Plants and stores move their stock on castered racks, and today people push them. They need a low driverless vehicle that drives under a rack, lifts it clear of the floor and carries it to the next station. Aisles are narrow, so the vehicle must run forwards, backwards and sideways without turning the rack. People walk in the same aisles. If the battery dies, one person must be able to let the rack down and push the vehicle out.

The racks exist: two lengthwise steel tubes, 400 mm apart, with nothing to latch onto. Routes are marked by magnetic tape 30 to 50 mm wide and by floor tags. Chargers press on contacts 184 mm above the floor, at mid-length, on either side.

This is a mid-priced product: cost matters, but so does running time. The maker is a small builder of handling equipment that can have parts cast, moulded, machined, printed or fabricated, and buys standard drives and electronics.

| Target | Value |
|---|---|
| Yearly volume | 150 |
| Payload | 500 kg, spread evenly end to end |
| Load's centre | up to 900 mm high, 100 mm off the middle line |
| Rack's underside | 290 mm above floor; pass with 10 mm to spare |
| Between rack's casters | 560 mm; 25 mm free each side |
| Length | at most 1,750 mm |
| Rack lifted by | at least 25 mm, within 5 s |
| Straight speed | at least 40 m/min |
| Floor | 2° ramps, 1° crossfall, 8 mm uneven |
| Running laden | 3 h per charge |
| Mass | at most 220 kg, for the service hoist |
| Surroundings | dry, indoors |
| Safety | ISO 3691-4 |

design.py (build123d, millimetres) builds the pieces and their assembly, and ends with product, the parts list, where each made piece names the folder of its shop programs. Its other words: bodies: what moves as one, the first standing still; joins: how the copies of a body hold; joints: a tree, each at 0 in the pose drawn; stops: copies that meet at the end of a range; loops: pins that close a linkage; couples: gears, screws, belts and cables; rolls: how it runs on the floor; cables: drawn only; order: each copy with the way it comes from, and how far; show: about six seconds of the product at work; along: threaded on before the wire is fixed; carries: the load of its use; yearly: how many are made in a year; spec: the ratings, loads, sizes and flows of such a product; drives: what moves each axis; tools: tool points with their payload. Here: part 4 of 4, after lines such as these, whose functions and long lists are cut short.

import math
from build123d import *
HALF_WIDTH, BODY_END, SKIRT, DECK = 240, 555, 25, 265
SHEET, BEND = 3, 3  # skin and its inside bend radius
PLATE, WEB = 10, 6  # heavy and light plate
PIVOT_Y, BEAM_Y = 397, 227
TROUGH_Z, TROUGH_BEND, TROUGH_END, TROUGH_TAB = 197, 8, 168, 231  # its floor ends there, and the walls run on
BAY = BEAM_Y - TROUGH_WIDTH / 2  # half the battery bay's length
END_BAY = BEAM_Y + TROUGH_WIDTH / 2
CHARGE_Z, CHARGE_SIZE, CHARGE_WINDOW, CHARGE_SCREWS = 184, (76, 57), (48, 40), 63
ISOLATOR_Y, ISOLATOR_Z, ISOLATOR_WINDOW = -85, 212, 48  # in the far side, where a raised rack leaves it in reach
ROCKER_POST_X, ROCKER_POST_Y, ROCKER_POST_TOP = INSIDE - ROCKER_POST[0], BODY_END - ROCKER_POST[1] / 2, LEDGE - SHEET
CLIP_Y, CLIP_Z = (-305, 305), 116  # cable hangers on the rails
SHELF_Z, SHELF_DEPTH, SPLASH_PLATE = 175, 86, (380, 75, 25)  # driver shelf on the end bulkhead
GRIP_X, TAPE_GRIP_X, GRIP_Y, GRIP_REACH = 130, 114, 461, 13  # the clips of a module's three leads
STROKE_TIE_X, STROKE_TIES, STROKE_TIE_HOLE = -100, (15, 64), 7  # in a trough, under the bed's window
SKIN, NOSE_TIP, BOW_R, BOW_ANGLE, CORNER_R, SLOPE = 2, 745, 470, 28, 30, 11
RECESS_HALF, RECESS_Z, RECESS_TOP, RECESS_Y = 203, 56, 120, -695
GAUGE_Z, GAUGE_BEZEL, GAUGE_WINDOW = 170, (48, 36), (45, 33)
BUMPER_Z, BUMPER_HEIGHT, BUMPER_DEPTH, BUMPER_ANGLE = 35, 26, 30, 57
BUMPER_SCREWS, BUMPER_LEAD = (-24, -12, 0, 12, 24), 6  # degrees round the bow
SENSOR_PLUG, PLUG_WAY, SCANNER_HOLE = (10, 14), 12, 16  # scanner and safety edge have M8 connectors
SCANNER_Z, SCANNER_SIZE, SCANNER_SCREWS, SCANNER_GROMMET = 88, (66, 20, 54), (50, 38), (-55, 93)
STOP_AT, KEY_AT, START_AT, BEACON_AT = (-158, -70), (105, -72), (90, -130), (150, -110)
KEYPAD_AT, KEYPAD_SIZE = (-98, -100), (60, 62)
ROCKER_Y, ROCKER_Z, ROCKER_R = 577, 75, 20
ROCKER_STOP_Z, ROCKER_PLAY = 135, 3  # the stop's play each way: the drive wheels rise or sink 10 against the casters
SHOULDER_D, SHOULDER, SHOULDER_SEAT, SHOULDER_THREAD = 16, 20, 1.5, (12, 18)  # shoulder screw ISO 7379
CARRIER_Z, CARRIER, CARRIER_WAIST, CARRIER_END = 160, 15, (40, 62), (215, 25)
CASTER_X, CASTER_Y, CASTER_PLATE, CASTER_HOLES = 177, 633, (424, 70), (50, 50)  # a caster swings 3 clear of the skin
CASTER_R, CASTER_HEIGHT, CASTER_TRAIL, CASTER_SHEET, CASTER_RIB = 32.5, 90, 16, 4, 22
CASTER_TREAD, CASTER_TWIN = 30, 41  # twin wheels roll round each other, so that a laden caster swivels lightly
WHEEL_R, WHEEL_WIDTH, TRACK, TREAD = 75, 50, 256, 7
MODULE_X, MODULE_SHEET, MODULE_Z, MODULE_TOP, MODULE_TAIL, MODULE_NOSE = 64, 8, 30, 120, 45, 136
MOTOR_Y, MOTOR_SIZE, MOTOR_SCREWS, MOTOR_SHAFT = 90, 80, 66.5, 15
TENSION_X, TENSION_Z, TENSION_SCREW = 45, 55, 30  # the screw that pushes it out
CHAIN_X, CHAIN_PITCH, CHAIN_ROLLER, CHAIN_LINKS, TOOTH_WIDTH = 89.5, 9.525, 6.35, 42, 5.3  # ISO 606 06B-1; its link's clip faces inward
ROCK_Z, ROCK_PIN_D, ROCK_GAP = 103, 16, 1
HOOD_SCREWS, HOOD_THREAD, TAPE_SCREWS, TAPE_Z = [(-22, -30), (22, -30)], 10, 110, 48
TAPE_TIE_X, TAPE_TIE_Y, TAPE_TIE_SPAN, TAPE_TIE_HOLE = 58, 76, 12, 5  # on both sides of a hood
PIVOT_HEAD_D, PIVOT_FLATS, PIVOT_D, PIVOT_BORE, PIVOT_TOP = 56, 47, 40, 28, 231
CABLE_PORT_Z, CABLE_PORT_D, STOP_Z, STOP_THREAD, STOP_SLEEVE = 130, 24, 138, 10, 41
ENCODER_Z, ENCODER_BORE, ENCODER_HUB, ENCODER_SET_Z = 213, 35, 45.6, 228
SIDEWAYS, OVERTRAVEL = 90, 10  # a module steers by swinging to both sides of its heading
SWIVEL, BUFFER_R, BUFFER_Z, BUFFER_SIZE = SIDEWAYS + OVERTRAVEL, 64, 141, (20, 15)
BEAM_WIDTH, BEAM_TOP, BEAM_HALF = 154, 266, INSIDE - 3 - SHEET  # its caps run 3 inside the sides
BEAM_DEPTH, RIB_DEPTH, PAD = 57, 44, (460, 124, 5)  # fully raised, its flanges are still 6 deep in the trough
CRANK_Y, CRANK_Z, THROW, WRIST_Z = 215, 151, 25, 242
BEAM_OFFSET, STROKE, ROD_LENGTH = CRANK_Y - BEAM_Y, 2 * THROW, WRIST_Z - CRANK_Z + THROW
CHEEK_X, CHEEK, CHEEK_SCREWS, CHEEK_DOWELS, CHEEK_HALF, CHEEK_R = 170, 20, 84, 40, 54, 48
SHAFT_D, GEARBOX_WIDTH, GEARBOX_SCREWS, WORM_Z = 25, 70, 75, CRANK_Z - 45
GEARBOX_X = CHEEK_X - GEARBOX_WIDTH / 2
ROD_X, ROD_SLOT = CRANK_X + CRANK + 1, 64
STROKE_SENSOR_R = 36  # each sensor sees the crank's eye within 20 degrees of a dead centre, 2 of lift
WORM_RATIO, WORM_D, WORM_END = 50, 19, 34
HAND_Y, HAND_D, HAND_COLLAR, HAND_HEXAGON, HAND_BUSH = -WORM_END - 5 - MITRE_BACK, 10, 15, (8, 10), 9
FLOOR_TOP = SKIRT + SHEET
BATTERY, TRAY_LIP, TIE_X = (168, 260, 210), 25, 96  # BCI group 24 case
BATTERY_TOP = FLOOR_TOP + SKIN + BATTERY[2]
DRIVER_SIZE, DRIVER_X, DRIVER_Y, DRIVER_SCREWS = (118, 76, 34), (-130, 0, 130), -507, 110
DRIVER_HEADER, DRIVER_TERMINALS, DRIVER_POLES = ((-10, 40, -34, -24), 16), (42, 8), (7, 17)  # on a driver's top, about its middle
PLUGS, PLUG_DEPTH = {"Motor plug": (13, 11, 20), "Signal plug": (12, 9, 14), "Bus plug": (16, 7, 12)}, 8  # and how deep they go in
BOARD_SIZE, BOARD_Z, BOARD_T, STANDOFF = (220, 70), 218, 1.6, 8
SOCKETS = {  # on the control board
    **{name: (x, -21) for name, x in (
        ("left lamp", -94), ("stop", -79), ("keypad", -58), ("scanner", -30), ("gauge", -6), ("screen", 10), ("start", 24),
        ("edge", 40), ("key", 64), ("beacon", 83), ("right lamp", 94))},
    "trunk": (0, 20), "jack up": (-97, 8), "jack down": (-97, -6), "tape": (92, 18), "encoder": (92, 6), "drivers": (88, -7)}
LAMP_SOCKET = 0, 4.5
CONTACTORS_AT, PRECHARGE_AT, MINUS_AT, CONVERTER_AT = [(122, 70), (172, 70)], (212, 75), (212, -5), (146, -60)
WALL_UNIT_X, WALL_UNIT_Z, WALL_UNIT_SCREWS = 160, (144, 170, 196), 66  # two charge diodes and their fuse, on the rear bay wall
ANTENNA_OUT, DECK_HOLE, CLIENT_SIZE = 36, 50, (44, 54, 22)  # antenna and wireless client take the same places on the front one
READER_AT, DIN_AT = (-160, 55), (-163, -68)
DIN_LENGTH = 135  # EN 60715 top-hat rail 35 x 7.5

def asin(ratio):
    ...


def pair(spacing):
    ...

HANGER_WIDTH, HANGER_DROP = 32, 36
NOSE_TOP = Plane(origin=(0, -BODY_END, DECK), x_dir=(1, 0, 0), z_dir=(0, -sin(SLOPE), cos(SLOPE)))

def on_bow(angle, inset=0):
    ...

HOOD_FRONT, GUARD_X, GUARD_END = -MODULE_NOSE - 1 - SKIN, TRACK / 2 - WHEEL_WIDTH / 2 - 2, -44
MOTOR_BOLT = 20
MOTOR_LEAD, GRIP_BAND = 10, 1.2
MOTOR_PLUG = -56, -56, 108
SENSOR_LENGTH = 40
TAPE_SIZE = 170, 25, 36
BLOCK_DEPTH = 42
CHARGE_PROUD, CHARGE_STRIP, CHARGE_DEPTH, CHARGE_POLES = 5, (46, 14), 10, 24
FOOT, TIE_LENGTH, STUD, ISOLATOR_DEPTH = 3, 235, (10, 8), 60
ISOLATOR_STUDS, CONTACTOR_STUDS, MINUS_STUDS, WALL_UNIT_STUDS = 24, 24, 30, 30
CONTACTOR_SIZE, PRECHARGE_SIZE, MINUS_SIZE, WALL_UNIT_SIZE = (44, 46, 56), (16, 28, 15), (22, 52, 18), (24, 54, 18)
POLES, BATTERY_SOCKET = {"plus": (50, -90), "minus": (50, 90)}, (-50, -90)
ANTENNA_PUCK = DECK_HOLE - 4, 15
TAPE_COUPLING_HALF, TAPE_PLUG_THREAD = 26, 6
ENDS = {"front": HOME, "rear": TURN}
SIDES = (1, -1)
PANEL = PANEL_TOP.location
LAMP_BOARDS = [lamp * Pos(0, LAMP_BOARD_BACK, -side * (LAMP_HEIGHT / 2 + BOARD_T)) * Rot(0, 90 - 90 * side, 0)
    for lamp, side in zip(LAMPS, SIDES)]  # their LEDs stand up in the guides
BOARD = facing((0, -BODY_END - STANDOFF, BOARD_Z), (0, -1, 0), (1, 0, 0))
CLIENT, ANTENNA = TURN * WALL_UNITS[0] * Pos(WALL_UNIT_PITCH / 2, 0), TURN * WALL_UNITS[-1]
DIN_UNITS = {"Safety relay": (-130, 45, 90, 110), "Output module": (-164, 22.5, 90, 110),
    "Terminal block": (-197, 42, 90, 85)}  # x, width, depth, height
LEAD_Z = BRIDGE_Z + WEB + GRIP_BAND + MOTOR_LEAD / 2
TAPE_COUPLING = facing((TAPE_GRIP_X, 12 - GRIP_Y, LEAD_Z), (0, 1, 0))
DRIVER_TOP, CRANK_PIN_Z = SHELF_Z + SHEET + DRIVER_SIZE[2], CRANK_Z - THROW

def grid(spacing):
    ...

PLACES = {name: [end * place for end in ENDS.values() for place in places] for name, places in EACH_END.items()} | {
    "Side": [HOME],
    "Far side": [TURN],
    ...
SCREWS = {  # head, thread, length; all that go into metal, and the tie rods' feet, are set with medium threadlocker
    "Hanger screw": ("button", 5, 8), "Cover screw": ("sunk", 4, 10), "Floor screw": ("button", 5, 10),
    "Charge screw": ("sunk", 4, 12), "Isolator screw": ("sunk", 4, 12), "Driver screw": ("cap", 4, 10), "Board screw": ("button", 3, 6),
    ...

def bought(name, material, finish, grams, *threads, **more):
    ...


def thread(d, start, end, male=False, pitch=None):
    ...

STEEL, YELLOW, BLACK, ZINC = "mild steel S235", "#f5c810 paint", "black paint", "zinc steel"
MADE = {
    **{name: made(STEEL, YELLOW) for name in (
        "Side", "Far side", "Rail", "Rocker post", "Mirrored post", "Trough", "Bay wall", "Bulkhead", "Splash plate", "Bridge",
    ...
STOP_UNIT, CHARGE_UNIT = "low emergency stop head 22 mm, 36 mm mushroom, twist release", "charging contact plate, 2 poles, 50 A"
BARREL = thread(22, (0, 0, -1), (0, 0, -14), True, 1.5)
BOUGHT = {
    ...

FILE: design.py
    "Start button": bought("push button head 22 mm, flush, momentary", "pa66", "black plastic", 14, BARREL),
    "Beacon": bought("status lamp head 22 mm, 42 x 46 lens, LED 24 V 0.5 W", "pc", "#f0a060 plastic", 16, BARREL),
    # Two break contacts under the stop button, three contacts under the key, one under start, an LED under the lamp: one case
    "Contact block": bought("22 mm fixing ring with terminal block, up to 3 poles, 24 V 6 A", "pa66", "grey plastic", 32,
        thread(22, (0, 0, 0), (0, 0, -12), pitch=1.5)),
    "Charge plate": bought(CHARGE_UNIT, "pa66", "#6f6c60 plastic", 90),
    "Charge strip": bought(CHARGE_UNIT, "copper", "#8a7f68 nickel", 13),
    "Driver": bought("brushless motor driver 24 V, 15 A, 30 A peak, two-channel safe torque off, brake output, two-channel release input, "
        "speed and direction outputs, RS-485", "aluminium", "black anodised aluminium", 280),
    "Motor plug": bought("keyed latching plug, 3 poles, 15 A, 30 A peak", "pa66", "orange plastic", 4),
    "Signal plug": bought("keyed latching plug, 10 poles, 3 A", "pa66", "white plastic", 2),
    "Bus plug": bought("keyed latching plug, 14 poles, 3 A", "pa66", "white plastic", 2),
    "Tape socket": bought("moulded M8 cable socket, 4 poles, A-coded", "pa66", "black plastic", 5,
        thread(8, (0, 0, 0), (0, 0, -TAPE_PLUG_THREAD - 2), pitch=1)),
    "Tape plug": bought("moulded M8 cable plug, 4 poles, A-coded", "pa66", "black plastic", 5,
        thread(8, (0, 0, 0), (0, 0, -TAPE_PLUG_THREAD), True, 1)),
    "Battery": bought("LiFePO4 battery 25.6 V 50 Ah, group 24, 100 A, with terminal boots, protection circuit, thermistor, "
        "charge counter and RS-485 socket", "abs", "#23262b plastic", 11500),
    "Contactor": bought("DC contactor 100 A with mirror contact and terminal boots, coil 24 V 3 W", "pa66", "black plastic", 200),
    "Precharge resistor": bought("aluminium-housed resistor 22 ohm 25 W", "aluminium", "gold anodised aluminium", 15),
    "Isolator": bought("flush panel battery isolating switch with 50 A slow fuse and terminal boots, 48 V DC", "pbt", "#b02018 plastic",
        260),
    "Charge diode": bought("ideal diode module 60 V 60 A, 2 milliohms, two studs with boots", "aluminium", "black anodised aluminium", 70),
    "Charge fuse": bought("MIDI fuse 50 A 58 V in a covered holder, two studs", "pa66", "black plastic", 45),
    "Antenna": bought("wireless LAN puck antenna, 46 x 15, with sealing collar, on a wall bracket", "abs", "black plastic", 70),
    "Minus bar": bought("bus bar 100 A, two studs", "pa66", "black plastic", 70),
    "Converter": bought("DC-DC converter 18 to 36 V in, 24 V 5 A out, with remote on input and 10 A fuse", "aluminium", "aluminium", 280),
    "Tag reader": bought("RFID floor tag reader 24 V 2 W, RS-485", "abs", "#2a5db0 plastic", 180),
    "DIN rail": bought(f"top-hat rail EN 60715 35 x 7.5, {DIN_LENGTH} long", "steel", ZINC, 45),
    "Safety relay": bought("configurable safety relay PL e with speed monitor, 24 inputs (4 count pulses), 4 safe outputs 2 A, "
        "4 test outputs, RS-485, 24 V 4 W, rail clip", "pa66", "yellow plastic", 280),
    "Output module": bought("extension module of the safety relay, PL e, 8 inputs, 4 safe outputs 2 A, 24 V 2 W, rail clip", "pa66",
        "yellow plastic", 160),
    "Wireless client": bought("wireless LAN client 24 V 4 W, RS-485, with a flange", "abs", "grey plastic", 70),
    "Terminal block": bought("six-tier marshalling terminal block, 48 ways, 10 A, rail clip", "pa66", "grey plastic", 260),
}


def every(*names):
    return [f"{name}-{k + 1}" for name in names for k in range(len(PLACES[name]))]


def place_of(copy):
    name, _, number = copy.rpartition("-")
    return PLACES[name][int(number) - 1]


def xyz(vector):
    return [round(v, 4) for v in vector]


def put(copies, way=None, travel=0, **more):
    return {"put": copies if isinstance(copies, list) else [copies], **({"from": xyz(way), "travel": travel} if way else {}), **more}


def along_axis(copies, travel=None, sense=1):
    """Steps that bring copies in along their own z, those of one direction together."""
    ways = {}
    for copy in copies:
        ways.setdefault(tuple(xyz(Plane(place_of(copy)).z_dir * sense)), []).append(copy)
    return [put(some, way, travel or SCREWS[some[0].rpartition("-")[0]][2] + 2) for way, some in ways.items()]


def group(name, *steps):
    return {"group": name, "steps": list(steps)}


ABOVE, BELOW = (0, 0, 1), (0, 0, -1)
ROCK = round(asin(ROCK_GAP / (PIVOT_HEAD_D / 2)), 1)
TILT = round(2 * asin(ROCKER_PLAY / 2 / math.hypot(ROCKER_Y - ROCKER_POST_Y, ROCKER_STOP_Z - ROCKER_Z)), 1)
bodies, joins, joints, stops, loops, couples, drives, tools, wheels = {"body": []}, [], [], [], [], [], [], [], []
sheets, bench, underside, topside = [], [], [], []

for index, (end, turn) in enumerate(ENDS.items()):
    def of(*names, half=None):
        """This end's copies, or those of one of its halves."""
        found = []
        for name in names:
            count = len(PLACES[name]) // 2
            copies = every(name)[index * count:(index + 1) * count]
            found += copies if half is None else copies[half * count // 2:(half + 1) * count // 2]
        return found

    def one(name, half=None):
        return of(name, half=half)[0]

    def at(*point):
        return xyz((turn * Pos(*point)).position)

    def join(how, first, others):
        joins.extend([copy, first, how] for copy in others)

    def joint(name, kind, on, moves, point, axis, **more):
        joints.append({"name": f"{end} {name}", "type": kind, "on": on if on == "body" else f"{end} {on}", "moves": f"{end} {moves}",
            "at": at(*point), "axis": at(*axis), **more})

    # Frame and nose: MAG welds, ground flush where they show.
    flank = every("Side", "Far side")[index]
    join("weld", flank, of("Rail", "Mirrored post") + [every("Rocker post")[1 - index]] + every("Trough", "Bay wall", "Bridge"))
    join("weld", one("Bulkhead"), of("Rocker post", "Mirrored post", "Splash plate"))
    join("weld", one("Trough"), of("Bay wall") + of("Cover ledge")[:2])
    join("weld", one("Bulkhead"), of("Cover ledge")[2:])
    join("weld", one("Nose wrap"), of("Nose top", "Recess plate", "Nose lug", "Lamp shelf"))
    join("weld", one("Recess wall"), of("Recess plate"))
    join("snap", one("Bay wall"), of("Grommet", half=0))
    join("snap", one("Bulkhead"), of("Grommet", half=1))
    join("snap", one("Recess wall"), of("Scanner grommet"))
    join("snap", one("Nose wrap"), of("Gauge"))
    join("snap", one("Control panel"), of("Screen"))
    for k, driver in enumerate(of("Driver")):
        join("snap", driver, [of("Motor plug")[k], of("Signal plug")[k], *of("Bus plug")[max(2 * k - 1, 0):2 * k + 1]])
    join("clamp", of("Cable grip")[2], of("Tape socket"))
    join("glue", one("Control panel"), of("Keypad"))
    join("glue", one("Gauge"), of("Gauge face"))  # both faces come bonded into their cases
    join("glue", one("Screen"), of("Screen face"))
    join("press", flank, of("Side nut") + every("Isolator nut") * index)
    join("press", one("Bay wall"), of("Wall nut", "Floor nut"))
    join("press", one("Bulkhead"), of("Shelf nut"))
    join("press", one("Nose top"), of("Panel nut"))

    # Rocker, swivel and rocking pin.
    arms = of("Rocker arm", "Mirrored arm")
    bodies[f"{end} carrier"] = arms + of("Carrier", "Rocker bearing outer", "Caster plate", "Caster rib", "Caster top", "Caster screw",
        "Pivot housing", "Housing screw", "Pivot bearing outer", "Encoder", "Encoder post", "Encoder screw", "Stop lug", "Buffer")
    bodies[f"{end} pivot"] = of("Pivot", "Pivot liner", "Port bush", "Stop sleeve", "Stop screw", "Rocking bush", "Pivot bearing inner",
        "Pivot spacer", "Lock nut", "Lock nut screw", "Encoder rotor", "Encoder set screw")
    bodies[f"{end} module"] = of(
        "Module side", "Module wall", "Motor hood", "Hood screw", "Hood nut", "Tape sensor", "Tape screw", "Wheel motor",
        "Motor washer", "Motor bolt", "Tension screw", "Tension nut", "Chain", "Axle", "Axle spacer", "Bearing spacer",
        "Wheel bearing inner", "Rocking pin", "Rocking circlip", "End washer", "End screw")
    joint("suspension", "hinge", "body", "carrier", (0, -ROCKER_Y, ROCKER_Z), (1, 0, 0), range=[-TILT, TILT])
    joint("swivel", "hinge", "carrier", "pivot", (0, -PIVOT_Y, CARRIER_Z), ABOVE, range=[-SWIVEL, SWIVEL])
    joint("rock", "hinge", "pivot", "module", (0, -PIVOT_Y, ROCK_Z), (0, 1, 0), range=[-ROCK, ROCK])
    stops += [
        *[{"joint": f"{end} suspension", "at": side * TILT, "between": [one("Rocker arm"), one("Rocker screw")]} for side in SIDES],
        *[{"joint": f"{end} swivel", "at": side * SWIVEL, "between": [one("Stop screw"), buffer]}
            for side, buffer in zip((-1, 1), of("Buffer"))],
        *[{"joint": f"{end} rock", "at": side * ROCK, "between": [one("Pivot"), one("Axle")]} for side in SIDES]]
    join("weld", one("Carrier"), arms + of("Stop lug"))
    join("weld", one("Caster plate"), arms + of("Caster rib"))
    join("press", one("Pivot housing"), of("Pivot bearing outer"))
    join("press", one("Pivot"), of("Rocking bush", "Pivot liner", "Port bush"))

    # Jack.
    bodies[f"{end} crankshaft"] = of("Crankshaft", "Drive key", "Crank key", "Jack motor output", "Collar set screw",
        "Crank bearing inner", "Crank shim", "Crank", "Crank set screw", "Crank pin", "Rod shim", "Crank circlip")
    bodies[f"{end} beam"] = of("Beam", "Beam end", "Beam lug", "Rod saddle", "Wrist pin", "Beam cap", "Cap screw", "Beam pad",
        "Guide post", "Guide screw")
    joint("jack", "hinge", "body", "crankshaft", (0, -CRANK_Y, CRANK_Z), (-1, 0, 0), range=[0, 180])
    bodies[f"{end} worm"] = of("Jack motor worm") + of("Mitre gear", "Mitre set screw", half=0)
    bodies[f"{end} hand shaft"] = of("Hand shaft", "Hand key", "Hand circlip") + of("Mitre gear", "Mitre set screw", half=1)
    joint("worm", "hinge", "body", "worm", (GEARBOX_X, -CRANK_Y, WORM_Z), (0, 1, 0))
    joint("hand shaft", "hinge", "body", "hand shaft", (CHEEK_X + CHEEK / 2, HAND_Y - CRANK_Y, WORM_Z), (1, 0, 0))
    couples += [
        {"follows": f"{end} worm", "drive": f"{end} jack", "ratio": WORM_RATIO, "between": of("Jack motor worm", "Jack motor output"),
            "unit": True},
        {"follows": f"{end} hand shaft", "drive": f"{end} worm", "ratio": -1, "between": of("Mitre gear")[::-1]}]
    joint("lift", "slide", "body", "beam", (0, -CRANK_Y, WRIST_Z), ABOVE, range=[0, STROKE])
    drives.append({"joint": f"{end} jack", "by": of("Jack motor", "Jack motor output"), "rated": 80, "peak": 120, "speed": 60,
        "brake": True})
    tools.append({"on": one("Beam"), "at": at(0, -BEAM_Y, BEAM_TOP + PAD[2]), "payload_kg": 250})
    join("weld", one("Beam"), of("Beam end", "Beam lug", "Rod saddle"))
    join("glue", one("Beam"), of("Beam pad"))
    join("weld", one("Jack bed"), of("Guide sleeve"))
    join("press", one("Jack bed"), of("Cheek dowel"))
    join("press", one("Drive cheek"), of("Hand bush"))
    join("snap", one("Hand shaft"), of("Hand circlip"))
    join("snap", flank, of("Hole plug"))

    wheel_steps, cheek_steps, rod_steps = [], [], []
    for half, side in enumerate(SIDES):
        hand = "left" if side * SIDES[index] > 0 else "right"
        out, ahead = at(side, 0, 0), at(0, -side, 0)
        back = [-v for v in out]
        bodies[f"{end} {hand} wheel"] = of("Wheel hub", "Tyre", "Wheel bearing outer", "Wheel sprocket", "Sprocket screw", half=half)
        bodies[f"{end} {hand} motor"] = of("Wheel motor shaft", "Motor sprocket", "Sprocket set screw", half=half)
        bodies[f"{end} {hand} rod"] = of("Rod", "Rod bush", half=half)
        bodies[f"{end} {hand} caster"] = of("Caster fork", half=half)
        forward, trail = (SIDES[index], 0, 0), SIDES[index] * CASTER_TRAIL
        joint(f"{hand} wheel", "hinge", "module", f"{hand} wheel", (side * TRACK / 2, -PIVOT_Y, WHEEL_R), forward)
        joint(f"{hand} motor", "hinge", "module", f"{hand} motor", (side * CHAIN_X, -PIVOT_Y - side * MOTOR_Y, WHEEL_R), forward)
        joint(f"{hand} rod", "hinge", "crankshaft", f"{hand} rod", (side * (ROD_X + PLATE / 2), -CRANK_Y, CRANK_PIN_Z), (1, 0, 0))
        joint(f"{hand} caster", "hinge", "carrier", f"{hand} caster", (side * CASTER_X, -CASTER_Y, CASTER_HEIGHT), ABOVE)
        for k, (copy, x) in enumerate(zip(of("Caster wheel", half=half), pair(SIDES[index] * CASTER_TWIN)), 1):
            twin = f"{hand} caster wheel {k}"
            bodies[f"{end} {twin}"] = [copy]
            joint(twin, "hinge", f"{hand} caster", twin, (side * CASTER_X + x, trail - CASTER_Y, CASTER_R), forward)
            wheels.append([f"{end} {twin}", copy])
        loops.append({"between": [f"{end} {hand} rod", f"{end} beam"], "at": at(side * (ROD_X + PLATE / 2), -CRANK_Y, WRIST_Z),
            "axis": [1, 0, 0]})
        couples.append({"follows": f"{end} {hand} motor", "drive": f"{end} {hand} wheel",
            "between": of("Motor sprocket", "Wheel sprocket", half=half), "belt": one("Chain", half)})
        drives.append({"joint": f"{end} {hand} wheel", "by": of("Wheel motor", "Wheel motor shaft", half=half), "rated": 16, "peak": 32,
            "speed": 573, "brake": True})
        wheels.append([f"{end} {hand} wheel", one("Tyre", half)])
        holder = one(("Drive cheek", "Sensor cheek")[half])
        join("weld", one("Module side", half), of("Module wall"))
        join("overmould", one("Wheel hub", half), of("Tyre", half=half))  # bonded to a blasted and primed rim
        join("press", arms[half], of("Rocker bearing outer", half=half))
        join("press", one("Guide sleeve", half), of("Guide bush", half=half))
        join("press", one("Lamp shelf", half), of("Lamp nut", half=half))
        join("press", one("Wheel hub", half), of("Wheel bearing outer", half=half))
        join("press", one("Motor hood", half), of("Hood nut", half=half))
        join("press", holder, of("Crank bearing outer", half=half))
        join("press", one("Crank", half), of("Crank pin", half=half))
        join("press", one("Rod", half), of("Rod bush", half=half))

        near, far = zip(of("Wheel bearing inner", half=half), of("Wheel bearing outer", half=half))
        bench += [
            group(f"{end} {hand} wheel", put(one("Wheel hub", half)), put(one("Tyre", half), in_place="poured"),
                put(list(near), back, 20), put(one("Bearing spacer", half), out, 50), put(list(far), out, 20),
                put(one("Wheel sprocket", half), back, 10), *along_axis(of("Sprocket screw", half=half))),
            group(f"{end} {hand} shelf", put(one("Lamp shelf", half)), *along_axis(of("Lamp nut", half=half), 5)),
            group(f"{end} {hand} hood", put(one("Motor hood", half)), *along_axis(of("Hood nut", half=half), 5)),
            group(f"{end} {hand} crank", put(one("Crank", half)), put(one("Crank pin", half), out, 18)),
            group(f"{end} {hand} rod", put(one("Rod", half)), put(of("Rod bush", half=half), out, 12))]
        wheel_steps += [
            *along_axis(of("Tension screw", half=half), TENSION_SCREW - 3), *along_axis(of("Tension nut", half=half), 17),
            put(of("Wheel motor", "Wheel motor shaft", half=half), path=[[30 * v for v in back], [100 * v for v in ahead]]),
            *along_axis(of("Motor washer", half=half), 5), *along_axis(of("Motor bolt", half=half), MOTOR_BOLT + 2),
            put(one("Motor sprocket", half), out, 25), *along_axis(of("Sprocket set screw", half=half))]
        cheek_steps += [
            put((f"@{end} cheek", holder)[half], out, 45), put(of("Crank bearing inner", "Crank bearing outer", half=half), out, 35),
            *(along_axis(of("Gearbox screw")) if half == 0 else []),
            put(one("Crank shim", half), out, 20), put(one("Crank key", half), ABOVE, 10), put(f"@{end} {hand} crank", out, 20),
            *along_axis(of("Crank set screw", half=half))]
        rod_steps += [put(one("Rod shim", half), out, 18), put(f"@{end} {hand} rod", out, 18), put(one("Crank circlip", half), out, 6)]
    hands = [(half, "left" if side * SIDES[index] > 0 else "right", at(side, 0, 0)) for half, side in enumerate(SIDES)]
    right, left, nose, tail = at(1, 0, 0), at(-1, 0, 0), at(0, -1, 0), at(0, 1, 0)
    slope = at(*NOSE_TOP.z_dir)

    # Order of assembly: what is built on the bench, what goes in from below, and what from above.
    sheets += [
        group(f"{end} side", put(flank), *along_axis(of("Side nut") + every("Isolator nut") * index, 5)),
        group(f"{end} wall", put(one("Bay wall")), *along_axis(of("Wall nut", "Floor nut"), 5)),
        group(f"{end} bulkhead", put(one("Bulkhead")), *along_axis(of("Shelf nut"), 5), put(of("Cover ledge")[2], ABOVE, 10),
            put(one("Splash plate"), BELOW, 10), put(one("Rocker post"), right, 10), put(one("Mirrored post"), left, 10)),
        group(f"{end} trough", put(one("Trough")), put(of("Cover ledge")[:2], ABOVE, 15))]
    bench += [
        group(f"{end} pivot", put(one("Pivot")), put(one("Pivot liner"), ABOVE, 100), *along_axis(of("Rocking bush"), 20),
            *along_axis(of("Port bush"), 18, -1), *along_axis(of("Stop sleeve"), 10), *along_axis(of("Stop screw"))),
        group(f"{end} carrier", put(one("Caster plate")), put(one("Caster rib"), ABOVE, 10), put(arms, ABOVE, 50),
            put(one("Carrier"), ABOVE, 10), put(of("Stop lug"), BELOW, 10),
            *[put(of("Rocker bearing inner", "Rocker bearing outer", half=half), out, 15) for half, _, out in hands],
            put(one("Pivot housing"), ABOVE, 30), *along_axis(of("Housing screw")),
            put([one("Pivot bearing inner", 0), one("Pivot bearing outer", 0)], BELOW, 20), put(one("Pivot spacer"), ABOVE, 40),
            put([one("Pivot bearing inner", 1), one("Pivot bearing outer", 1)], ABOVE, 20), *along_axis(of("Buffer"), 12),
            put(of("Encoder post"), ABOVE, 10)),
        group(f"{end} module", put(one("Module side", 1)), put(of("Module wall"), right, 20), put(one("Module side", 0), right, 20),
            put(one("Axle"), right, 230), put(f"@{end} pivot", ABOVE, 40), put(one("Rocking pin"), nose, 80),
            *along_axis(of("Rocking circlip"), 8), *wheel_steps, *[step for half, hand, out in hands for step in (
                put(one("Axle spacer", half), out, 75), put(f"@{end} {hand} wheel", out, 70), put(of("End washer")[half], out, 8),
                *along_axis([of("End screw")[half]]),
                put(one("Chain", half), in_place="threaded"),  # its tension screw is set, and only then the motor's bolts tightened
                put(f"@{end} {hand} hood", at(0, -SIDES[half], 0), 120),
                *along_axis(of("Hood screw", half=half)), put(one("Tape sensor", half), at(0, -SIDES[half], 0), 10))],
            *along_axis(of("Tape screw"))),
        group(f"{end} bed", put(one("Jack bed")), put(of("Guide sleeve"), ABOVE, 50), *along_axis(of("Guide bush"), 20),
            put(of("Cheek dowel"), BELOW, 12)),
        group(f"{end} cheek", put(one("Drive cheek")), *along_axis(of("Hand bush"), 12), put(one("Hand shaft"), left, 40),
            put(one("Hand circlip"), right, 16), *along_axis(of("Hand key"), 6), put(one("Mitre gear", 1), left, 20),
            *along_axis(of("Mitre set screw", half=1))),
        group(f"{end} jack", put(one("Crankshaft")), put(one("Drive key"), ABOVE, 10),
            put(of("Jack motor", "Jack motor output", "Jack motor worm"), right, 125), put(one("Mitre gear", 0), nose, 20),
            *along_axis(of("Mitre set screw", half=0)), *cheek_steps, *along_axis(of("Collar set screw")),
            *along_axis(of("Stroke sensor"), 25), *rod_steps),
        group(f"{end} beam", put(one("Beam")), put(of("Beam lug", "Rod saddle"), BELOW, 40), put(of("Beam end"), BELOW, 35),
            put(of("Guide post"), BELOW, 45), *along_axis(of("Guide screw")), put(one("Beam pad"), ABOVE, 10)),
        group(f"{end} panel", put(one("Control panel")), put(of("Stop collar", "Stop head"), slope, 20),
            put(of("Key switch", "Start button", "Beacon"), slope, 20), *along_axis(of("Contact block"), 15, -1),
            put(of("Screen", "Screen face"), slope, 40), put(one("Keypad"), slope, 10)),
        group(f"{end} top", put(one("Nose top")), *along_axis(of("Panel nut"), 5)),
        group(f"{end} nose", put(one("Nose wrap")), put(of("Recess plate"), tail, 190), put(one("Recess wall"), tail, 150),
            *[put(f"@{end} {hand} shelf", path=[xyz(Plane(place_of(one("Light guide", half))).y_dir * 20), at(0, 150, 0)])
                for half, hand, _ in hands],
            put(of("Nose lug"), tail, 10), put(f"@{end} top", ABOVE, 20),
            *[step for half in (0, 1) for step in (
                put(one("Light guide", half), path=[xyz(Plane(place_of(one("Light guide", half))).y_dir * 25), at(0, 150, 0)]),
                put(one("Lamp board", half), path=[[0, 0, -8], at(-30 * SIDES[half], 150, 0)]))], *along_axis(of("Lamp screw")),
            put(one("Scanner grommet"), tail, 10), put(of("Scanner", "Scanner window"), nose, 55),
            *along_axis(of("Scanner screw")), put(of("Gauge", "Gauge face"), nose, 30),
            put(of("Bumper rail", "Bumper"), nose, 70), *along_axis(of("Bumper screw")))]
    underside += [
        put(of("Grommet"), nose, 8), put(f"@{end} bed", ABOVE, 110), *along_axis(of("Bed screw")), put(f"@{end} jack", BELOW, 240),
        *along_axis(of("Cheek screw")), put(one("Hole plug"), left, 12), put(of("Cable hanger"), BELOW, 110),
        *[put(copy, path=[at(-45 * side, 0, 0), [0, 0, -130]]) for side, copy in zip(SIDES, of("Hanger screw"))],
        put(f"@{end} carrier", BELOW, 200), put(of("Rocker shims", half=0), BELOW, 35), *along_axis(of("Rocker pin"), 45, -1),
        *along_axis(of("Rocker shims", half=1), 10), *along_axis(of("Rocker circlip"), 8),
        *along_axis(of("Rocker screw"), SHOULDER + SHOULDER_THREAD[1] + 2),
        # A module comes with its three leads, each threaded plug first through a port and up the pivot.
        put(f"@{end} module", BELOW, 215), put(of("Lock nut", "Lock nut screw"), ABOVE, 40),
        put(of("Encoder", "Encoder rotor"), ABOVE, 25),
        *along_axis(of("Encoder set screw")), *along_axis(of("Encoder screw")),
        *[put(of("Caster top", "Caster fork", "Caster wheel", half=half), BELOW, 80) for half in (0, 1)],
        # A caster is swung round to let the driver at its screws, two at a time.
        *[put(copy, path=[[0, 0, -SCREWS["Caster screw"][2] - 0.3], [2 * x, 0, 0], [0, 0, -60]])
            for copy, (x, _) in zip(of("Caster screw"), 2 * grid(CASTER_HOLES))]]
    topside += [
        put(f"@{end} beam", ABOVE, 155), *along_axis(of("Wrist pin"), 45), put(of("Beam cap"), ABOVE, 105), *along_axis(of("Cap screw")),
        put(of("Driver"), ABOVE, 100), *along_axis(of("Driver screw")), *along_axis(of(*PLUGS), PLUG_DEPTH + 4),
        put(of("Cable grip"), ABOVE, 25), put(one("Tape socket"), tail, 45), *along_axis(of("Grip screw")), put(one("Tape plug"), tail, 20),
        put(of("Board post"), nose, 10), put(one("Control board"), nose, 10), *along_axis(of("Board screw")),
        put(of("Charge plate", "Charge strip"), left, 20), *along_axis(of("Charge screw")), put(f"@{end} nose", nose, 110),
        *[put(copy, path=[at(0, travel, 0), *way]) for name, travel in (("Nose washer", 5), ("Nose screw", 42))
            for half, side in enumerate(SIDES)
            for copy, way in zip(of(name, half=half), ([[0, 0, -80]], [at(-25 * side, 0, 0), [0, 0, 70]]))],
        put(f"@{end} panel", slope, 50), *along_axis(of("Panel screw"))]  # the nose's leads are plugged in through its opening first

joins.append(["Battery tray-1", "Floor plate-1", "weld"])  # spot welds
joins += [[copy, "Floor plate-1", "press"] for copy in every("Tie rod nut", "Unit nut")]
joins += [[copy, "DIN rail-1", "clamp"] for copy in every(*DIN_UNITS)]  # rail clips
RIGHT = (1, 0, 0)
order = [
    *sheets, put("@front side"), put("Rail-1", RIGHT, 30),
    *[put(f"@{end} {name}", RIGHT, 30) for end in ENDS for name in ("wall", "bulkhead")],
    put(every("Bridge"), RIGHT, 30), put("Rail-2", RIGHT, 30), put("@rear side", RIGHT, 30),
    *[put(f"@{end} trough", ABOVE, 55) for end in ENDS], *bench,
    group("rail", put("DIN rail-1"), *[put(copy, (-1, 0, 0), 130) for copy in every(*DIN_UNITS)]),
    group("floor", put("Floor plate-1"), put("Battery tray-1", ABOVE, 10), put(every("Tie rod nut", "Unit nut"), BELOW, 5),
        put(every("Contactor", "Precharge resistor", "Minus bar", "Converter", "Tag reader"), ABOVE, 40),
        *along_axis(every("Unit screw")),
        put("@rail", ABOVE, 40), *along_axis(every("DIN screw"))),
    *[put(copies, path=[[0, 70 * side, 0], [0, 0, 140]])
        for units, screws, side in ((every("Wireless client", "Antenna"), every("Wall screw")[:6], 1),
            (every("Charge diode", "Charge fuse"), every("Wall screw")[6:], -1)) for copies in (units, screws)],
    *underside, put("@floor", BELOW, 120), *along_axis(every("Floor screw")), *topside,
    put("Isolator-1", RIGHT, 75), *along_axis(every("Isolator screw")),
    put("Battery-1", ABOVE, 270), put(every("Tie rod"), ABOVE, 250), put("Battery bar-1", ABOVE, 30), put(every("Tie nut"), ABOVE, 25),
    put(every("End cover", "Middle cover"), ABOVE, 20), *along_axis(every("Cover screw"))]

# Supply rails:
#   BAT, 25.6 V: the battery, 16 mm2 to the isolator with its 50 A slow fuse and to the minus bar; all 6 mm2 lies behind a fuse.
#   CHARGE, 40 A: a 6 mm2 pair from each side plate, plus through that side's own ideal diode and the 50 A charge fuse to the
#     isolator's battery stud. Either plate is dead while the other charges, and the open isolator leaves all else dead on the charger.
#   DRIVE, 25.6 V, 40 A, 80 A for a second: BAT through two contactors in series; a 6 mm2 pair along the right rail to each driver
#     shelf, and from driver to driver. The second closes a second after the first, once the resistor across it has charged the
#     drivers. Wheels and jacks never run together.
#   LOGIC, 24 V, 5 A: the fused converter, to the terminal block; from there in the 30-core trunk along the left rail to each control
#     board. The converter runs only while both keys are turned on, so either key switches everything off.
#   5 V, 0.1 A: made on each control board. Control and lamp boards are lacquered against damp.
# Wheel motor (10 A, 20 A peak), its brake (0.4 A) and encoder: the outer drivers, one torsion-rated hybrid cable each, with half a metre
#   free between its clip on the bridge and the pivot's port. It ends in a motor plug and, 50 further on, a signal plug, which pass
#   port and liner one behind the other. The tape sensors' lead parts at its M8 coupling on the bridge.
# Jack motor (10 A, 15 A peak), its brake (0.3 A) and Hall sensors: the middle driver, by a cable along a rail with the same plugs.
#   The front board counts both jacks' Hall pulses, and stops both if the beams differ by 5.
# Drivers, scanner, both tape sensors, swivel encoder, screen and battery display: RS-485 and LOGIC from the board of their end.
# Stroke sensors, keypad, key and start button: that board's inputs. Light bars, status lamp and the scanner's field: its outputs.
# Eight safe outputs. Safety relay: TORQUE1 and TORQUE2 of the four wheel drivers, first contactor, second contactor.
#   Output module: JACK1 and JACK2, the torque-off pair of the two jack drivers; BRAKE_FEED (1.6 A) and BRAKE_GATE of the wheel brakes.
# Thirty safe inputs of 32. From each end: stop, edge, stop field and key, two channels each; both wheel drivers' SPEED pulses and AWAY;
#   the swivel encoder's cams STRAIGHT and CURVE; DOWN. Shared: start, and the contactors' mirror contacts.
# Stop buttons and safety edges take the torque from all six drivers, which closes every brake at once, and drop both contactors.
#   The relay resets only by the start button, and only if both mirror contacts have closed.
# Speed: by the cams, the relay holds the wheels to EMPTY_SPEEDS while both jacks report DOWN, else to LADEN_SPEEDS, and takes their
#   torque off above them. A broken lead gives the lower speed.
# Scanners: each board picks one of 15 fields on four lines, by direction, speed and load; the trailing end has its shortest. The warning
#   field slows the vehicle. The stop field bars only travel toward its own end: the drivers ramp down in 1 s, and the relay takes the
#   wheels' torque off if they then still run without AWAY, faster than the lowest of LADEN_SPEEDS. So the vehicle can always back away
#   and swivel, and no field stops the jacks. It goes on two seconds after the way is clear.
# Key at "push": its RUN contact opens and its PUSH contact closes, each on its own test pulse; any other state is a fault and leaves the
#   brakes on. The relay takes the torque off, waits until all four wheels have stood for a second, and opens the wheel brakes only
#   while the start button is held, even with an edge pressed. They close again above 0.3 m/s or LADEN_SPEEDS, or on a stop button.
# Battery's charge counter, relay's status, tag reader and wireless client: the trunk's RS-485 at the terminal block.
#   The client's antenna lies in the deck.
RED, DARK, GREY, ORANGE = "red rubber", "black rubber", "grey rubber", "orange rubber"
LEFT, AHEAD, ASTERN = (-1, 0, 0), (0, -1, 0), (0, 1, 0)
PLUG_HEIGHT, RAIL_RUN_Z, TIED_Z = 8, CLIP_Z - HANGER_DROP + 9, TROUGH_Z - 2.2


def cable(d, finish, *points, signs=(1, 1), end="front"):
    """Points are (place, direction) on the body, or (link, place, direction); signs mirror x and y."""
    through = []
    for *link, point, way in points:
        flip = lambda v: xyz((v[0] * signs[0], v[1] * signs[1], v[2]))
        through.append([f"{end} {link[0]}" if link else "body", flip(point), flip(tuple(Vector(way).normalized()))])
    return {"d": d, "finish": finish, "through": through}


def at_both_ends(d, finish, *points):
    return [cable(d, finish, *points), cable(d, finish, *points, signs=(-1, -1), end="rear")]


def plug(socket, lift=0):
    return (BOARD * Pos(*SOCKETS[socket], BOARD_T + PLUG_HEIGHT + lift)).position


def up_to_board(socket):
    """Round the splash plate's edge."""
    x, _, z = plug(socket)
    return ((x, -BODY_END - SPLASH_PLATE[1] - 16, SHELF_Z - 6), ABOVE), ((x, -618, z), ASTERN), (tuple(plug(socket)), ASTERN)


def through_bulkhead(x, z, socket, *by):
    """Through a grommet, and round to the board."""
    end = plug(socket)
    by = by or [(((x + end.X) / 2, end.Y - 18, (z + end.Z) / 2), (end.X - x, 0, end.Z - z))]
    return ((x, 12 - BODY_END, z), AHEAD), ((x, -3 - BODY_END, z), AHEAD), *by, (tuple(end), ASTERN)


def along_rail(gate, x):
    """From a bay grommet through the hanger, up behind the rocker and on over its carrier."""
    return (((gate[0], 10 - BAY, gate[1]), AHEAD), ((gate[0], -10 - BAY, gate[1]), AHEAD), ((x, CLIP_Y[0] + 20, RAIL_RUN_Z), AHEAD),
        ((x, -316, RAIL_RUN_Z), AHEAD), ((x, -348, RAIL_RUN_Z + 32), ABOVE), ((x, -348, 173), ABOVE), ((x, -380, 205), AHEAD))


def plug_back(name, k):
    """Where the lead leaves one of the front drivers' plugs."""
    return tuple((PLACES[name][k] * Pos(0, 0, PLUGS[name][2])).position)


def terminal(k, side, pole):
    return DRIVER_X[k] + side * DRIVER_TERMINALS[0], DRIVER_Y + DRIVER_POLES[pole], DRIVER_TOP + DRIVER_TERMINALS[1]


def to_drivers(x, pole):
    """From the rail under the bridge, and over into the nearest driver's terminal."""
    end = terminal(2, 1, pole)
    crest = (x + end[0]) / 2, end[1], 225 + (x - end[0]) / 2
    return ((x, end[1] + 20, 205), AHEAD), ((x, end[1], 225), ABOVE), (crest, LEFT), (end, BELOW)


def motor_lead(side):
    """From its plug through the clip on the bridge, in a wide free loop to the pivot, and down its far wall."""
    x, y, z = MOTOR_PLUG
    lane, start, clip = -PIVOT_Y - side * 5.2, plug_back("Motor plug", 1 - side), (-side * GRIP_X, -GRIP_Y - 5, LEAD_Z)
    return ((start, ASTERN), (tuple((Vector(start) + clip) / 2), (0, 0.8, 1)), (clip, ASTERN), (beside(clip, 0, 11), ASTERN),
        ((-side * 165, -420, LEAD_Z), (-side, 0, 0)), ((-side * 200, -385, LEAD_Z), ASTERN), ((-side * 146, -330, LEAD_Z), (side, 0, 0)),
        ((-side * 92, (lane - 330) / 2, LEAD_Z), (side * 0.6, -1, 0)),
        ("carrier", (-side * 27, lane, LEAD_Z), (side, 0, 0)), ("carrier", (side * 5.2, lane, LEAD_Z - 32), BELOW),
        ("pivot", (side * 5.2, lane, CABLE_PORT_Z + 29), BELOW),
        ("module", (-side * 23, lane + side * 1.5, CABLE_PORT_Z - 2), (-side, 0, -0.15)),
        ("module", (side * x, side * (y + 18) - PIVOT_Y, z + 4), (0, -side, -0.35)),
        ("module", (side * x, side * y - PIVOT_Y, z), (0, -side, 0)))


def signal_tail(k):
    """The thin cores run on from where a motor lead's jacket ends."""
    start, end = beside(plug_back("Motor plug", k), PLUGS["Motor plug"][0] / 2), plug_back("Signal plug", k)
    r = (end[0] - start[0]) / 2
    return (start, ASTERN), (beside(start, r, r), RIGHT), (beside(start, 2 * r), AHEAD), (end, AHEAD)


def over_hood(x, side):
    """From its tie on a motor hood down to the tape sensor."""
    z, y = MODULE_TOP + SKIN + 2.2, TAPE_SIZE[1] / 2 - HOOD_FRONT
    return (("module", (TAPE_TIE_X + math.copysign(2, x - TAPE_TIE_X), side * TAPE_TIE_Y - PIVOT_Y, z), (0, side, 0)),
        ("module", (x, side * (MODULE_NOSE - 1) - PIVOT_Y, z), (0, side, 0)), ("module", (x, side * y - PIVOT_Y, z - 16), BELOW),
        ("module", (x, side * y - PIVOT_Y, TAPE_Z + TAPE_SIZE[2] / 2), BELOW))


def backward(points):
    return [(*link, point, tuple(-v for v in way)) for *link, point, way in points[::-1]]


def past_battery(side, z):
    """Along a bay wall, from right to left, clear of the battery's way out."""
    return [((x, side * (BAY - SHEET - 3.2), z), LEFT) for x in pair(BATTERY[0])[::-1]]


def from_panel(spot, depth, socket):
    """In a loop that lets the panel be laid aside with its leads plugged in."""
    start, x = (PANEL * Pos(*spot, -depth)).position, plug(socket).X
    middle = (start.X + x) / 2
    return ((tuple(start), tuple(-NOSE_TOP.z_dir)), ((middle, -690, 160), BELOW), (((middle + x) / 2, -668, 138), (x - middle, 44, 0)),
        *up_to_board(socket))


def beside(stud, x=0, y=0, z=0):
    """Where a second lug leaves a stud."""
    return stud[0] + x, stud[1] + y, stud[2] + z


def bridge(d, finish, a, b, height):
    """A loop from one upward terminal to another."""
    return d, finish, (a, ABOVE), (((a[0] + b[0]) / 2, (a[1] + b[1]) / 2, height), (b[0] - a[0], b[1] - a[1], 0)), (b, BELOW)


PLUS_POLE, MINUS_POLE = [(x + 9, y, BATTERY_TOP + 9) for x, y in POLES.values()]
LIVE_IN, LIVE_OUT = [(HALF_WIDTH - ISOLATOR_DEPTH - STUD[1], ISOLATOR_Y + y, ISOLATOR_Z) for y in pair(ISOLATOR_STUDS)]
SWITCH_IN, FIRST_OUT, SWITCH_OUT, SECOND_IN = [(x, y + dy, FLOOR_TOP + CONTACTOR_SIZE[2] + STUD[1])
    for x, y in CONTACTORS_AT for dy in pair(CONTACTOR_STUDS)]
MINUS_OUT, MINUS_IN = [(MINUS_AT[0], MINUS_AT[1] + y, FLOOR_TOP + MINUS_SIZE[2] + STUD[1]) for y in pair(MINUS_STUDS)]
(RIGHT_IN, RIGHT_OUT), (LEFT_IN, LEFT_OUT), (FUSE_OUT, FUSE_IN) = [
    [(WALL_UNIT_X + x, BAY - SHEET - WALL_UNIT_SIZE[2] - STUD[1], z) for x in pair(WALL_UNIT_STUDS)] for z in WALL_UNIT_Z]
CHARGE_PLUS, CHARGE_MINUS = [[(side * (HALF_WIDTH - CHARGE_DEPTH - 4), 0, CHARGE_Z + pole * CHARGE_POLES / 2) for side in SIDES]
    for pole in (1, -1)]
RELAY, OUTPUTS, TERMINALS = [(x, DIN_AT[1], FLOOR_TOP + height) for x, _, _, height in DIN_UNITS.values()]
CLIENT_TOP, CLIENT_SIDE = [tuple((CLIENT * Pos(x, y, CLIENT_SIZE[2] - 6)).position)
    for x, y in ((CLIENT_SIZE[0] / 2, 0), (0, -CLIENT_SIZE[1] / 2))]
LAMP_PLUG = (LAMP_BOARDS[0] * Pos(*LAMP_SOCKET, -PLUG_HEIGHT)).position
cables = [
    # Battery, isolator, contactors and precharge.
    cable(8, RED, (PLUS_POLE, RIGHT), (LIVE_IN, RIGHT)),
    cable(8, DARK, (MINUS_POLE, RIGHT), ((164, 50, 232), (1, -0.7, -0.7)), ((*MINUS_IN[:2], 120), BELOW), (MINUS_IN, BELOW)),
    cable(8, RED, (LIVE_OUT, LEFT), ((126, -30, 204), (-0.1, 1, -0.2)), ((122, 36, 160), (0, 0.7, -1)), (SWITCH_IN, BELOW)),
    cable(*bridge(8, RED, FIRST_OUT, SECOND_IN, SECOND_IN[2] + 25)),
    *[cable(3, RED, ((PRECHARGE_AT[0], stud[1] + 5, FLOOR_TOP + PRECHARGE_SIZE[2]), ABOVE), ((PRECHARGE_AT[0], stud[1] + 3, 74), ABOVE),
        (beside(stud, 24, 0, -2), LEFT), (beside(stud, 5, 0, -2), LEFT)) for stud in (SECOND_IN, SWITCH_OUT)],
    # Charging plates, their diodes and the fuse.
    cable(6, RED, (CHARGE_PLUS[0], LEFT), ((190, 24, 184), (-0.8, 1, -0.6)), ((148, 80, 150), (-0.25, 1, -0.3)), (RIGHT_IN, ASTERN)),
    cable(6, RED, (CHARGE_PLUS[1], RIGHT), ((-178, 50, 200), (0.6, 1, 0)), *backward(past_battery(1, 203)),
        (beside(LEFT_IN, -5, 3), RIGHT)),
    *[cable(6, RED, (beside(low, 0, 3, 5), ABOVE), (beside(high, 0, 3, -5), ABOVE))
        for low, high in ((RIGHT_OUT, LEFT_OUT), (LEFT_OUT, FUSE_IN))],
    cable(8, RED, (FUSE_OUT, AHEAD), ((148, 50, 214), AHEAD), ((168, -64, 248), (0.15, -1, 0)), (beside(LIVE_IN, 3, 0, 5), BELOW)),
    cable(6, DARK, (CHARGE_MINUS[0], LEFT), ((204, -2, 148), BELOW), ((203, 0, 90), BELOW), (beside(MINUS_IN, -4, -4, -2), (0.2, 0.2, -1))),
    cable(6, DARK, (CHARGE_MINUS[1], RIGHT), ((-178, 50, 182), (0.6, 1, 0.2)), *backward(past_battery(1, 196)),
        ((112, 128, 164), BELOW), ((164, 112, 66), (1, -0.1, -0.4)), ((200, 84, 56), AHEAD), (beside(MINUS_IN, -2, 5, -2), AHEAD)),
    # DRIVE and the trunk, to both ends.
    *[cable(6, RED, ((SWITCH_OUT[0], sign * SWITCH_OUT[1], SWITCH_OUT[2]), ABOVE), *way, *along_rail((213, 90.5), 217.5),
        *to_drivers(217.5, 0), signs=(1, sign))
        for sign, way in ((1, [((180, 34, 118), (0.3, -1, 0)), ((210, -60, 108), (0.1, -1, -0.25))]),
            (-1, [((190, -76, 116), (1, -0.8, 0))]))],
    *[cable(6, DARK, ((MINUS_OUT[0], sign * MINUS_OUT[1], MINUS_OUT[2]), ABOVE), ((221, sign * MINUS_OUT[1] - 30, 82), AHEAD),
        *along_rail((214, 82.5), 224), *to_drivers(224, 1), signs=(1, sign)) for sign in SIDES],
    *[cable(10, GREY, ((TERMINALS[0] - 15, sign * TERMINALS[1] - 45, 86), AHEAD), *along_rail((-213, 86), -222),
        ((-222, -440, 205), AHEAD), ((-180, -490, 226), (1, -0.9, 0.45)),
        *through_bulkhead(-139, 239, "trunk", ((-106, -591, 239), (1, -0.1, 0)), ((-31, -603.5, 238), RIGHT)), signs=(1, sign))
        for sign in SIDES],
    # Converter, contactors' coils and mirror contacts, battery's data, safety relay, output module, wireless client and tag reader.
    cable(3, RED, (beside(SWITCH_IN, 0, -5, -4), AHEAD), ((SWITCH_IN[0], 32, 68), BELOW), ((SWITCH_IN[0], 12, 48), AHEAD),
        ((SWITCH_IN[0], CONVERTER_AT[1] + 37, 48), AHEAD)),
    cable(3, DARK, (beside(MINUS_IN, -5, 0, -4), LEFT), ((174, CONVERTER_AT[1] + 37, 48), AHEAD)),
    cable(5, GREY, ((176, -66, FLOOR_TOP + 32), ABOVE), ((172, -84, 150), (-0.3, -0.4, 1)), *past_battery(-1, 196),
        ((-135, -112, 196), (-1, 0.7, 0)), ((-184, -78, 178), (-0.7, 0.5, -1)), (TERMINALS, BELOW)),
    *[cable(4, GREY, ((x - 12, y - CONTACTOR_SIZE[1] / 2, 66), AHEAD), ((x - 12, 26, 88), ABOVE), ((lane, 20, 150), (-0.1, -0.3, 1)),
        ((lane, -80, z), AHEAD), *past_battery(-1, z), ((RELAY[0] + lane - 96, -100, 180), (-0.1, 0.6, -1)),
        (beside(RELAY, lane - 96, -16), BELOW)) for (x, y), lane, z in zip(CONTACTORS_AT, (104, 110), (202, 190))],
    cable(4, GREY, ((BATTERY_SOCKET[0] - 8, BATTERY_SOCKET[1], BATTERY_TOP + 6), LEFT), ((-150, -60, 220), (-1, 0.3, -0.7)),
        (beside(TERMINALS, -8, 10), BELOW)),
    cable(3, DARK, (CLIENT_TOP, ABOVE), ((-WALL_UNIT_X, -84, DECK - ANTENNA_PUCK[1]), ABOVE)),
    cable(9, GREY, (beside(RELAY, -4, -26), ABOVE), (beside(RELAY, -38, -26, 34), LEFT), (beside(RELAY, -72, -26), BELOW),
        (beside(TERMINALS, -5, -26), BELOW)),
    cable(*bridge(4, GREY, beside(RELAY, -8, 20), beside(OUTPUTS, 0, 20), RELAY[2] + 13)),
    cable(6, GREY, (beside(OUTPUTS, 0, -12), ABOVE), (beside(OUTPUTS, -21, -12, 21), LEFT), (beside(OUTPUTS, -42, -12), BELOW),
        (beside(TERMINALS, -9, -12), BELOW)),
    cable(4, GREY, (CLIENT_SIDE, LEFT), (beside(TERMINALS, -12, -44, 25), (0, 0.45, -1)), (beside(TERMINALS, -14, -36), BELOW)),
    cable(*bridge(4, GREY, (-186, 26, FLOOR_TOP + 30), beside(TERMINALS, 8, 30), TERMINALS[2] + 26)),
    # Motors, and the links between drivers.
    *at_both_ends(MOTOR_LEAD, ORANGE, *motor_lead(1)),
    *at_both_ends(MOTOR_LEAD, ORANGE, *motor_lead(-1)),
    *at_both_ends(MOTOR_LEAD, ORANGE, ((GEARBOX_X + 30, -50, WORM_Z - 8), RIGHT), ((202, -88, 92), (0, -1, -0.2)),
        *along_rail((202.5, 86), 208), ((142, -452, 205), LEFT), ((36, -452, 220), LEFT), ((0, -488, 220), AHEAD),
        (plug_back("Motor plug", 1), AHEAD)),
    *[tail for k in range(3) for tail in at_both_ends(4, DARK, *signal_tail(k))],
    *[link for k in range(2) for pole, finish in enumerate((RED, DARK))
        for link in at_both_ends(*bridge(6, finish, terminal(k, 1, pole), terminal(k + 1, -1, pole), DRIVER_TOP + 31))],
    *[link for k in (0, 2)
        for link in at_both_ends(*bridge(6, GREY, plug_back("Bus plug", k), plug_back("Bus plug", k + 1), DRIVER_TOP + 38))],
    # Drivers' bus, swivel encoder, tape sensors and stroke sensors.
    *at_both_ends(6, GREY, (plug_back("Bus plug", 4), ABOVE), ((154, -494, 243), (-0.55, -0.85, 0)),
        *through_bulkhead(141, 236, "drivers", ((114, -599, 223), (-53, 0, -25)))),
    *at_both_ends(4, GREY, ("carrier", (33, -PIVOT_Y - 19, ENCODER_Z + 7), (0.87, -0.5, 0)), ((88, -430, 224), RIGHT),
        ((112, -454, 226), AHEAD), ((114, -500, 229), (0.15, -1, 0.05)), *through_bulkhead(131, 232, "encoder")),
    *at_both_ends(4, GREY, (tuple((TAPE_COUPLING * Pos(0, 0, -TAPE_COUPLING_HALF)).position), AHEAD), *through_bulkhead(131, 241, "tape")),
    *at_both_ends(4, GREY, (tuple((TAPE_COUPLING * Pos(0, 0, TAPE_COUPLING_HALF)).position), ASTERN), ((132, -406, LEAD_Z), RIGHT),
        ((158, -406, LEAD_Z), RIGHT), ((186, -378, LEAD_Z), ASTERN), ((148, -343, LEAD_Z), LEFT), ((100, -374, LEAD_Z), (-0.6, -1, 0)),
        ("carrier", (23, -PIVOT_Y - 9, 243), LEFT), ("carrier", (8.5, -PIVOT_Y - 5, 227), (0.05, 0.3, -1)),
        ("pivot", (7.5, 7 - PIVOT_Y, 186), BELOW), ("pivot", (8.5, -PIVOT_Y - 3, 146), (0, -0.2, -1)),
        ("module", (23, -PIVOT_Y - 6.5, 129), (1, -0.1, -0.1)), ("module", (44, -PIVOT_Y - 30, 124.5), AHEAD), *over_hood(44, -1)),
    *at_both_ends(4, GREY, *backward(over_hood(60, -1)), *over_hood(60, 1)),
    *[lead for z, x, way, gate, socket in zip(pair(2 * STROKE_SENSOR_R), (STROKE_TIE_X + 2, STROKE_TIE_X - 2),
        ([((-106, -180, CRANK_Z), (0.4, 0.5, 1)), ((STROKE_TIE_X + 2, STROKE_TIES[1] / 2 - BEAM_Y, TIED_Z), AHEAD)],  # behind the shaft
            [((-120, -4 - CRANK_Y, 188), (1, -0.45, 0.1))]), ((-127, 231), (-133, 231)), ("jack down", "jack up"))
        for lead in at_both_ends(
            4, GREY, ((SENSOR_LENGTH - CHEEK_X - CHEEK, -CRANK_Y, CRANK_Z + z), RIGHT), *way,
            ((x, -STROKE_TIES[1] / 2 - BEAM_Y, TIED_Z), AHEAD), ((x, -END_BAY, TIED_Z), AHEAD),
            ((x - 6, -400, 210), (-0.1, -1, 0.25)), ((x - 14, -495, 229), (-0.15, -1, 0.05)), *through_bulkhead(*gate, socket))],
    # In the nose.
    *[lead for spot, socket in ((STOP_AT, "stop"), (KEY_AT, "key"), (START_AT, "start"), (BEACON_AT, "beacon"))
        for lead in at_both_ends(4, DARK, *from_panel(spot, SHEET + BLOCK_DEPTH, socket))],
    *at_both_ends(4, DARK, *from_panel((12, -108), 32, "screen")),
    *at_both_ends(2, GREY, *from_panel(KEYPAD_AT, 0, "keypad")),
    *at_both_ends(3, DARK, ((0, 26 - NOSE_TIP, GAUGE_Z), ASTERN), ((-1, -668, 148), ASTERN), *up_to_board("gauge")),
    *[lead for side, socket in zip(SIDES, ("right lamp", "left lamp"))
        for lead in at_both_ends(3, DARK, ((side * LAMP_PLUG.X, LAMP_PLUG.Y, LAMP_PLUG.Z), BELOW),
            ((side * 168, -664, 126), (-side, 0, 0)), ((side * 120, -656, 132), (-side, 0.2, 0.3)), *up_to_board(socket))],
    *at_both_ends(4, DARK, ((-SCANNER_SIZE[0] / 2, -708, SCANNER_GROMMET[1]), LEFT), ((-42, -708, SCANNER_GROMMET[1]), LEFT),
        ((SCANNER_GROMMET[0], RECESS_Y, SCANNER_GROMMET[1]), ASTERN), ((SCANNER_GROMMET[0], -679, 106), (0, 0.2, 1)),
        ((-42, -660, 138), (0.45, 0.65, 1)), *up_to_board("scanner")),
    *at_both_ends(3, DARK, ((on_bow(BUMPER_LEAD)[0], on_bow(BUMPER_LEAD)[1] + SENSOR_PLUG[1], BUMPER_Z), ASTERN),
        ((48, -700, BUMPER_Z), ASTERN), ((46, -682, 53), ABOVE), ((44, -680, 110), (0, 0.15, 1)), *up_to_board("edge")),
]


def pose(roll=None, jack=None, swivel=None):
    """One move of the show. A module swivels by running its wheels against each other."""
    move = {} if roll is None else {"roll": roll}
    for end in ENDS:
        if jack is not None:
            move[f"{end} jack"] = jack
        if swivel is not None:
            turned = swivel * TRACK / 2 / WHEEL_R
            move |= {f"{end} swivel": swivel, f"{end} left wheel": -turned, f"{end} right wheel": turned}
    return move


product = {
    "name": "Low-profile jacking AGV",
    "yearly": 150,
    "pieces": {**{name: {"folder": name.lower().replace(" ", "_"), **entry} for name, entry in MADE.items()}, **BOUGHT},
    "bodies": bodies, "joins": joins, "joints": joints, "stops": stops, "loops": loops, "couples": couples,
    "drives": drives, "tools": tools,
    "rolls": {"along": [0, -1, 0], "wheels": wheels},
    "cables": cables,
    "order": order,
    # The rack rides on the pads by friction. Its weight's centre lies within 100 of the middle line and under 900.
    "carries": [{"on": every("Beam pad"), "newtons": 4900}],
    "show": [
        {"light": True, "seconds": 0.2}, {"move": pose(roll=500), "seconds": 1.1}, {"move": pose(jack=180), "seconds": 1.1},
        {"move": pose(swivel=SIDEWAYS), "seconds": 0.7}, {"move": pose(swivel=0), "seconds": 0.7},
        {"move": pose(roll=0), "seconds": 1.1}, {"move": pose(jack=0), "seconds": 1.1}],
    "spec": {
        "size": [1550, 490, 276],
        "grams": 170000,
        "volts": 24,
        "work": [{"drive": f"{end} jack", "by": "motor", "out": f"{end} lift", "travel": STROKE, "newtons": 2450, "rated": 80000}
            for end in ENDS],
        "loads": [{"on": copy, "newtons": 490, "way": [0, 1, 0]} for copy in every("Beam pad")],
    },
}
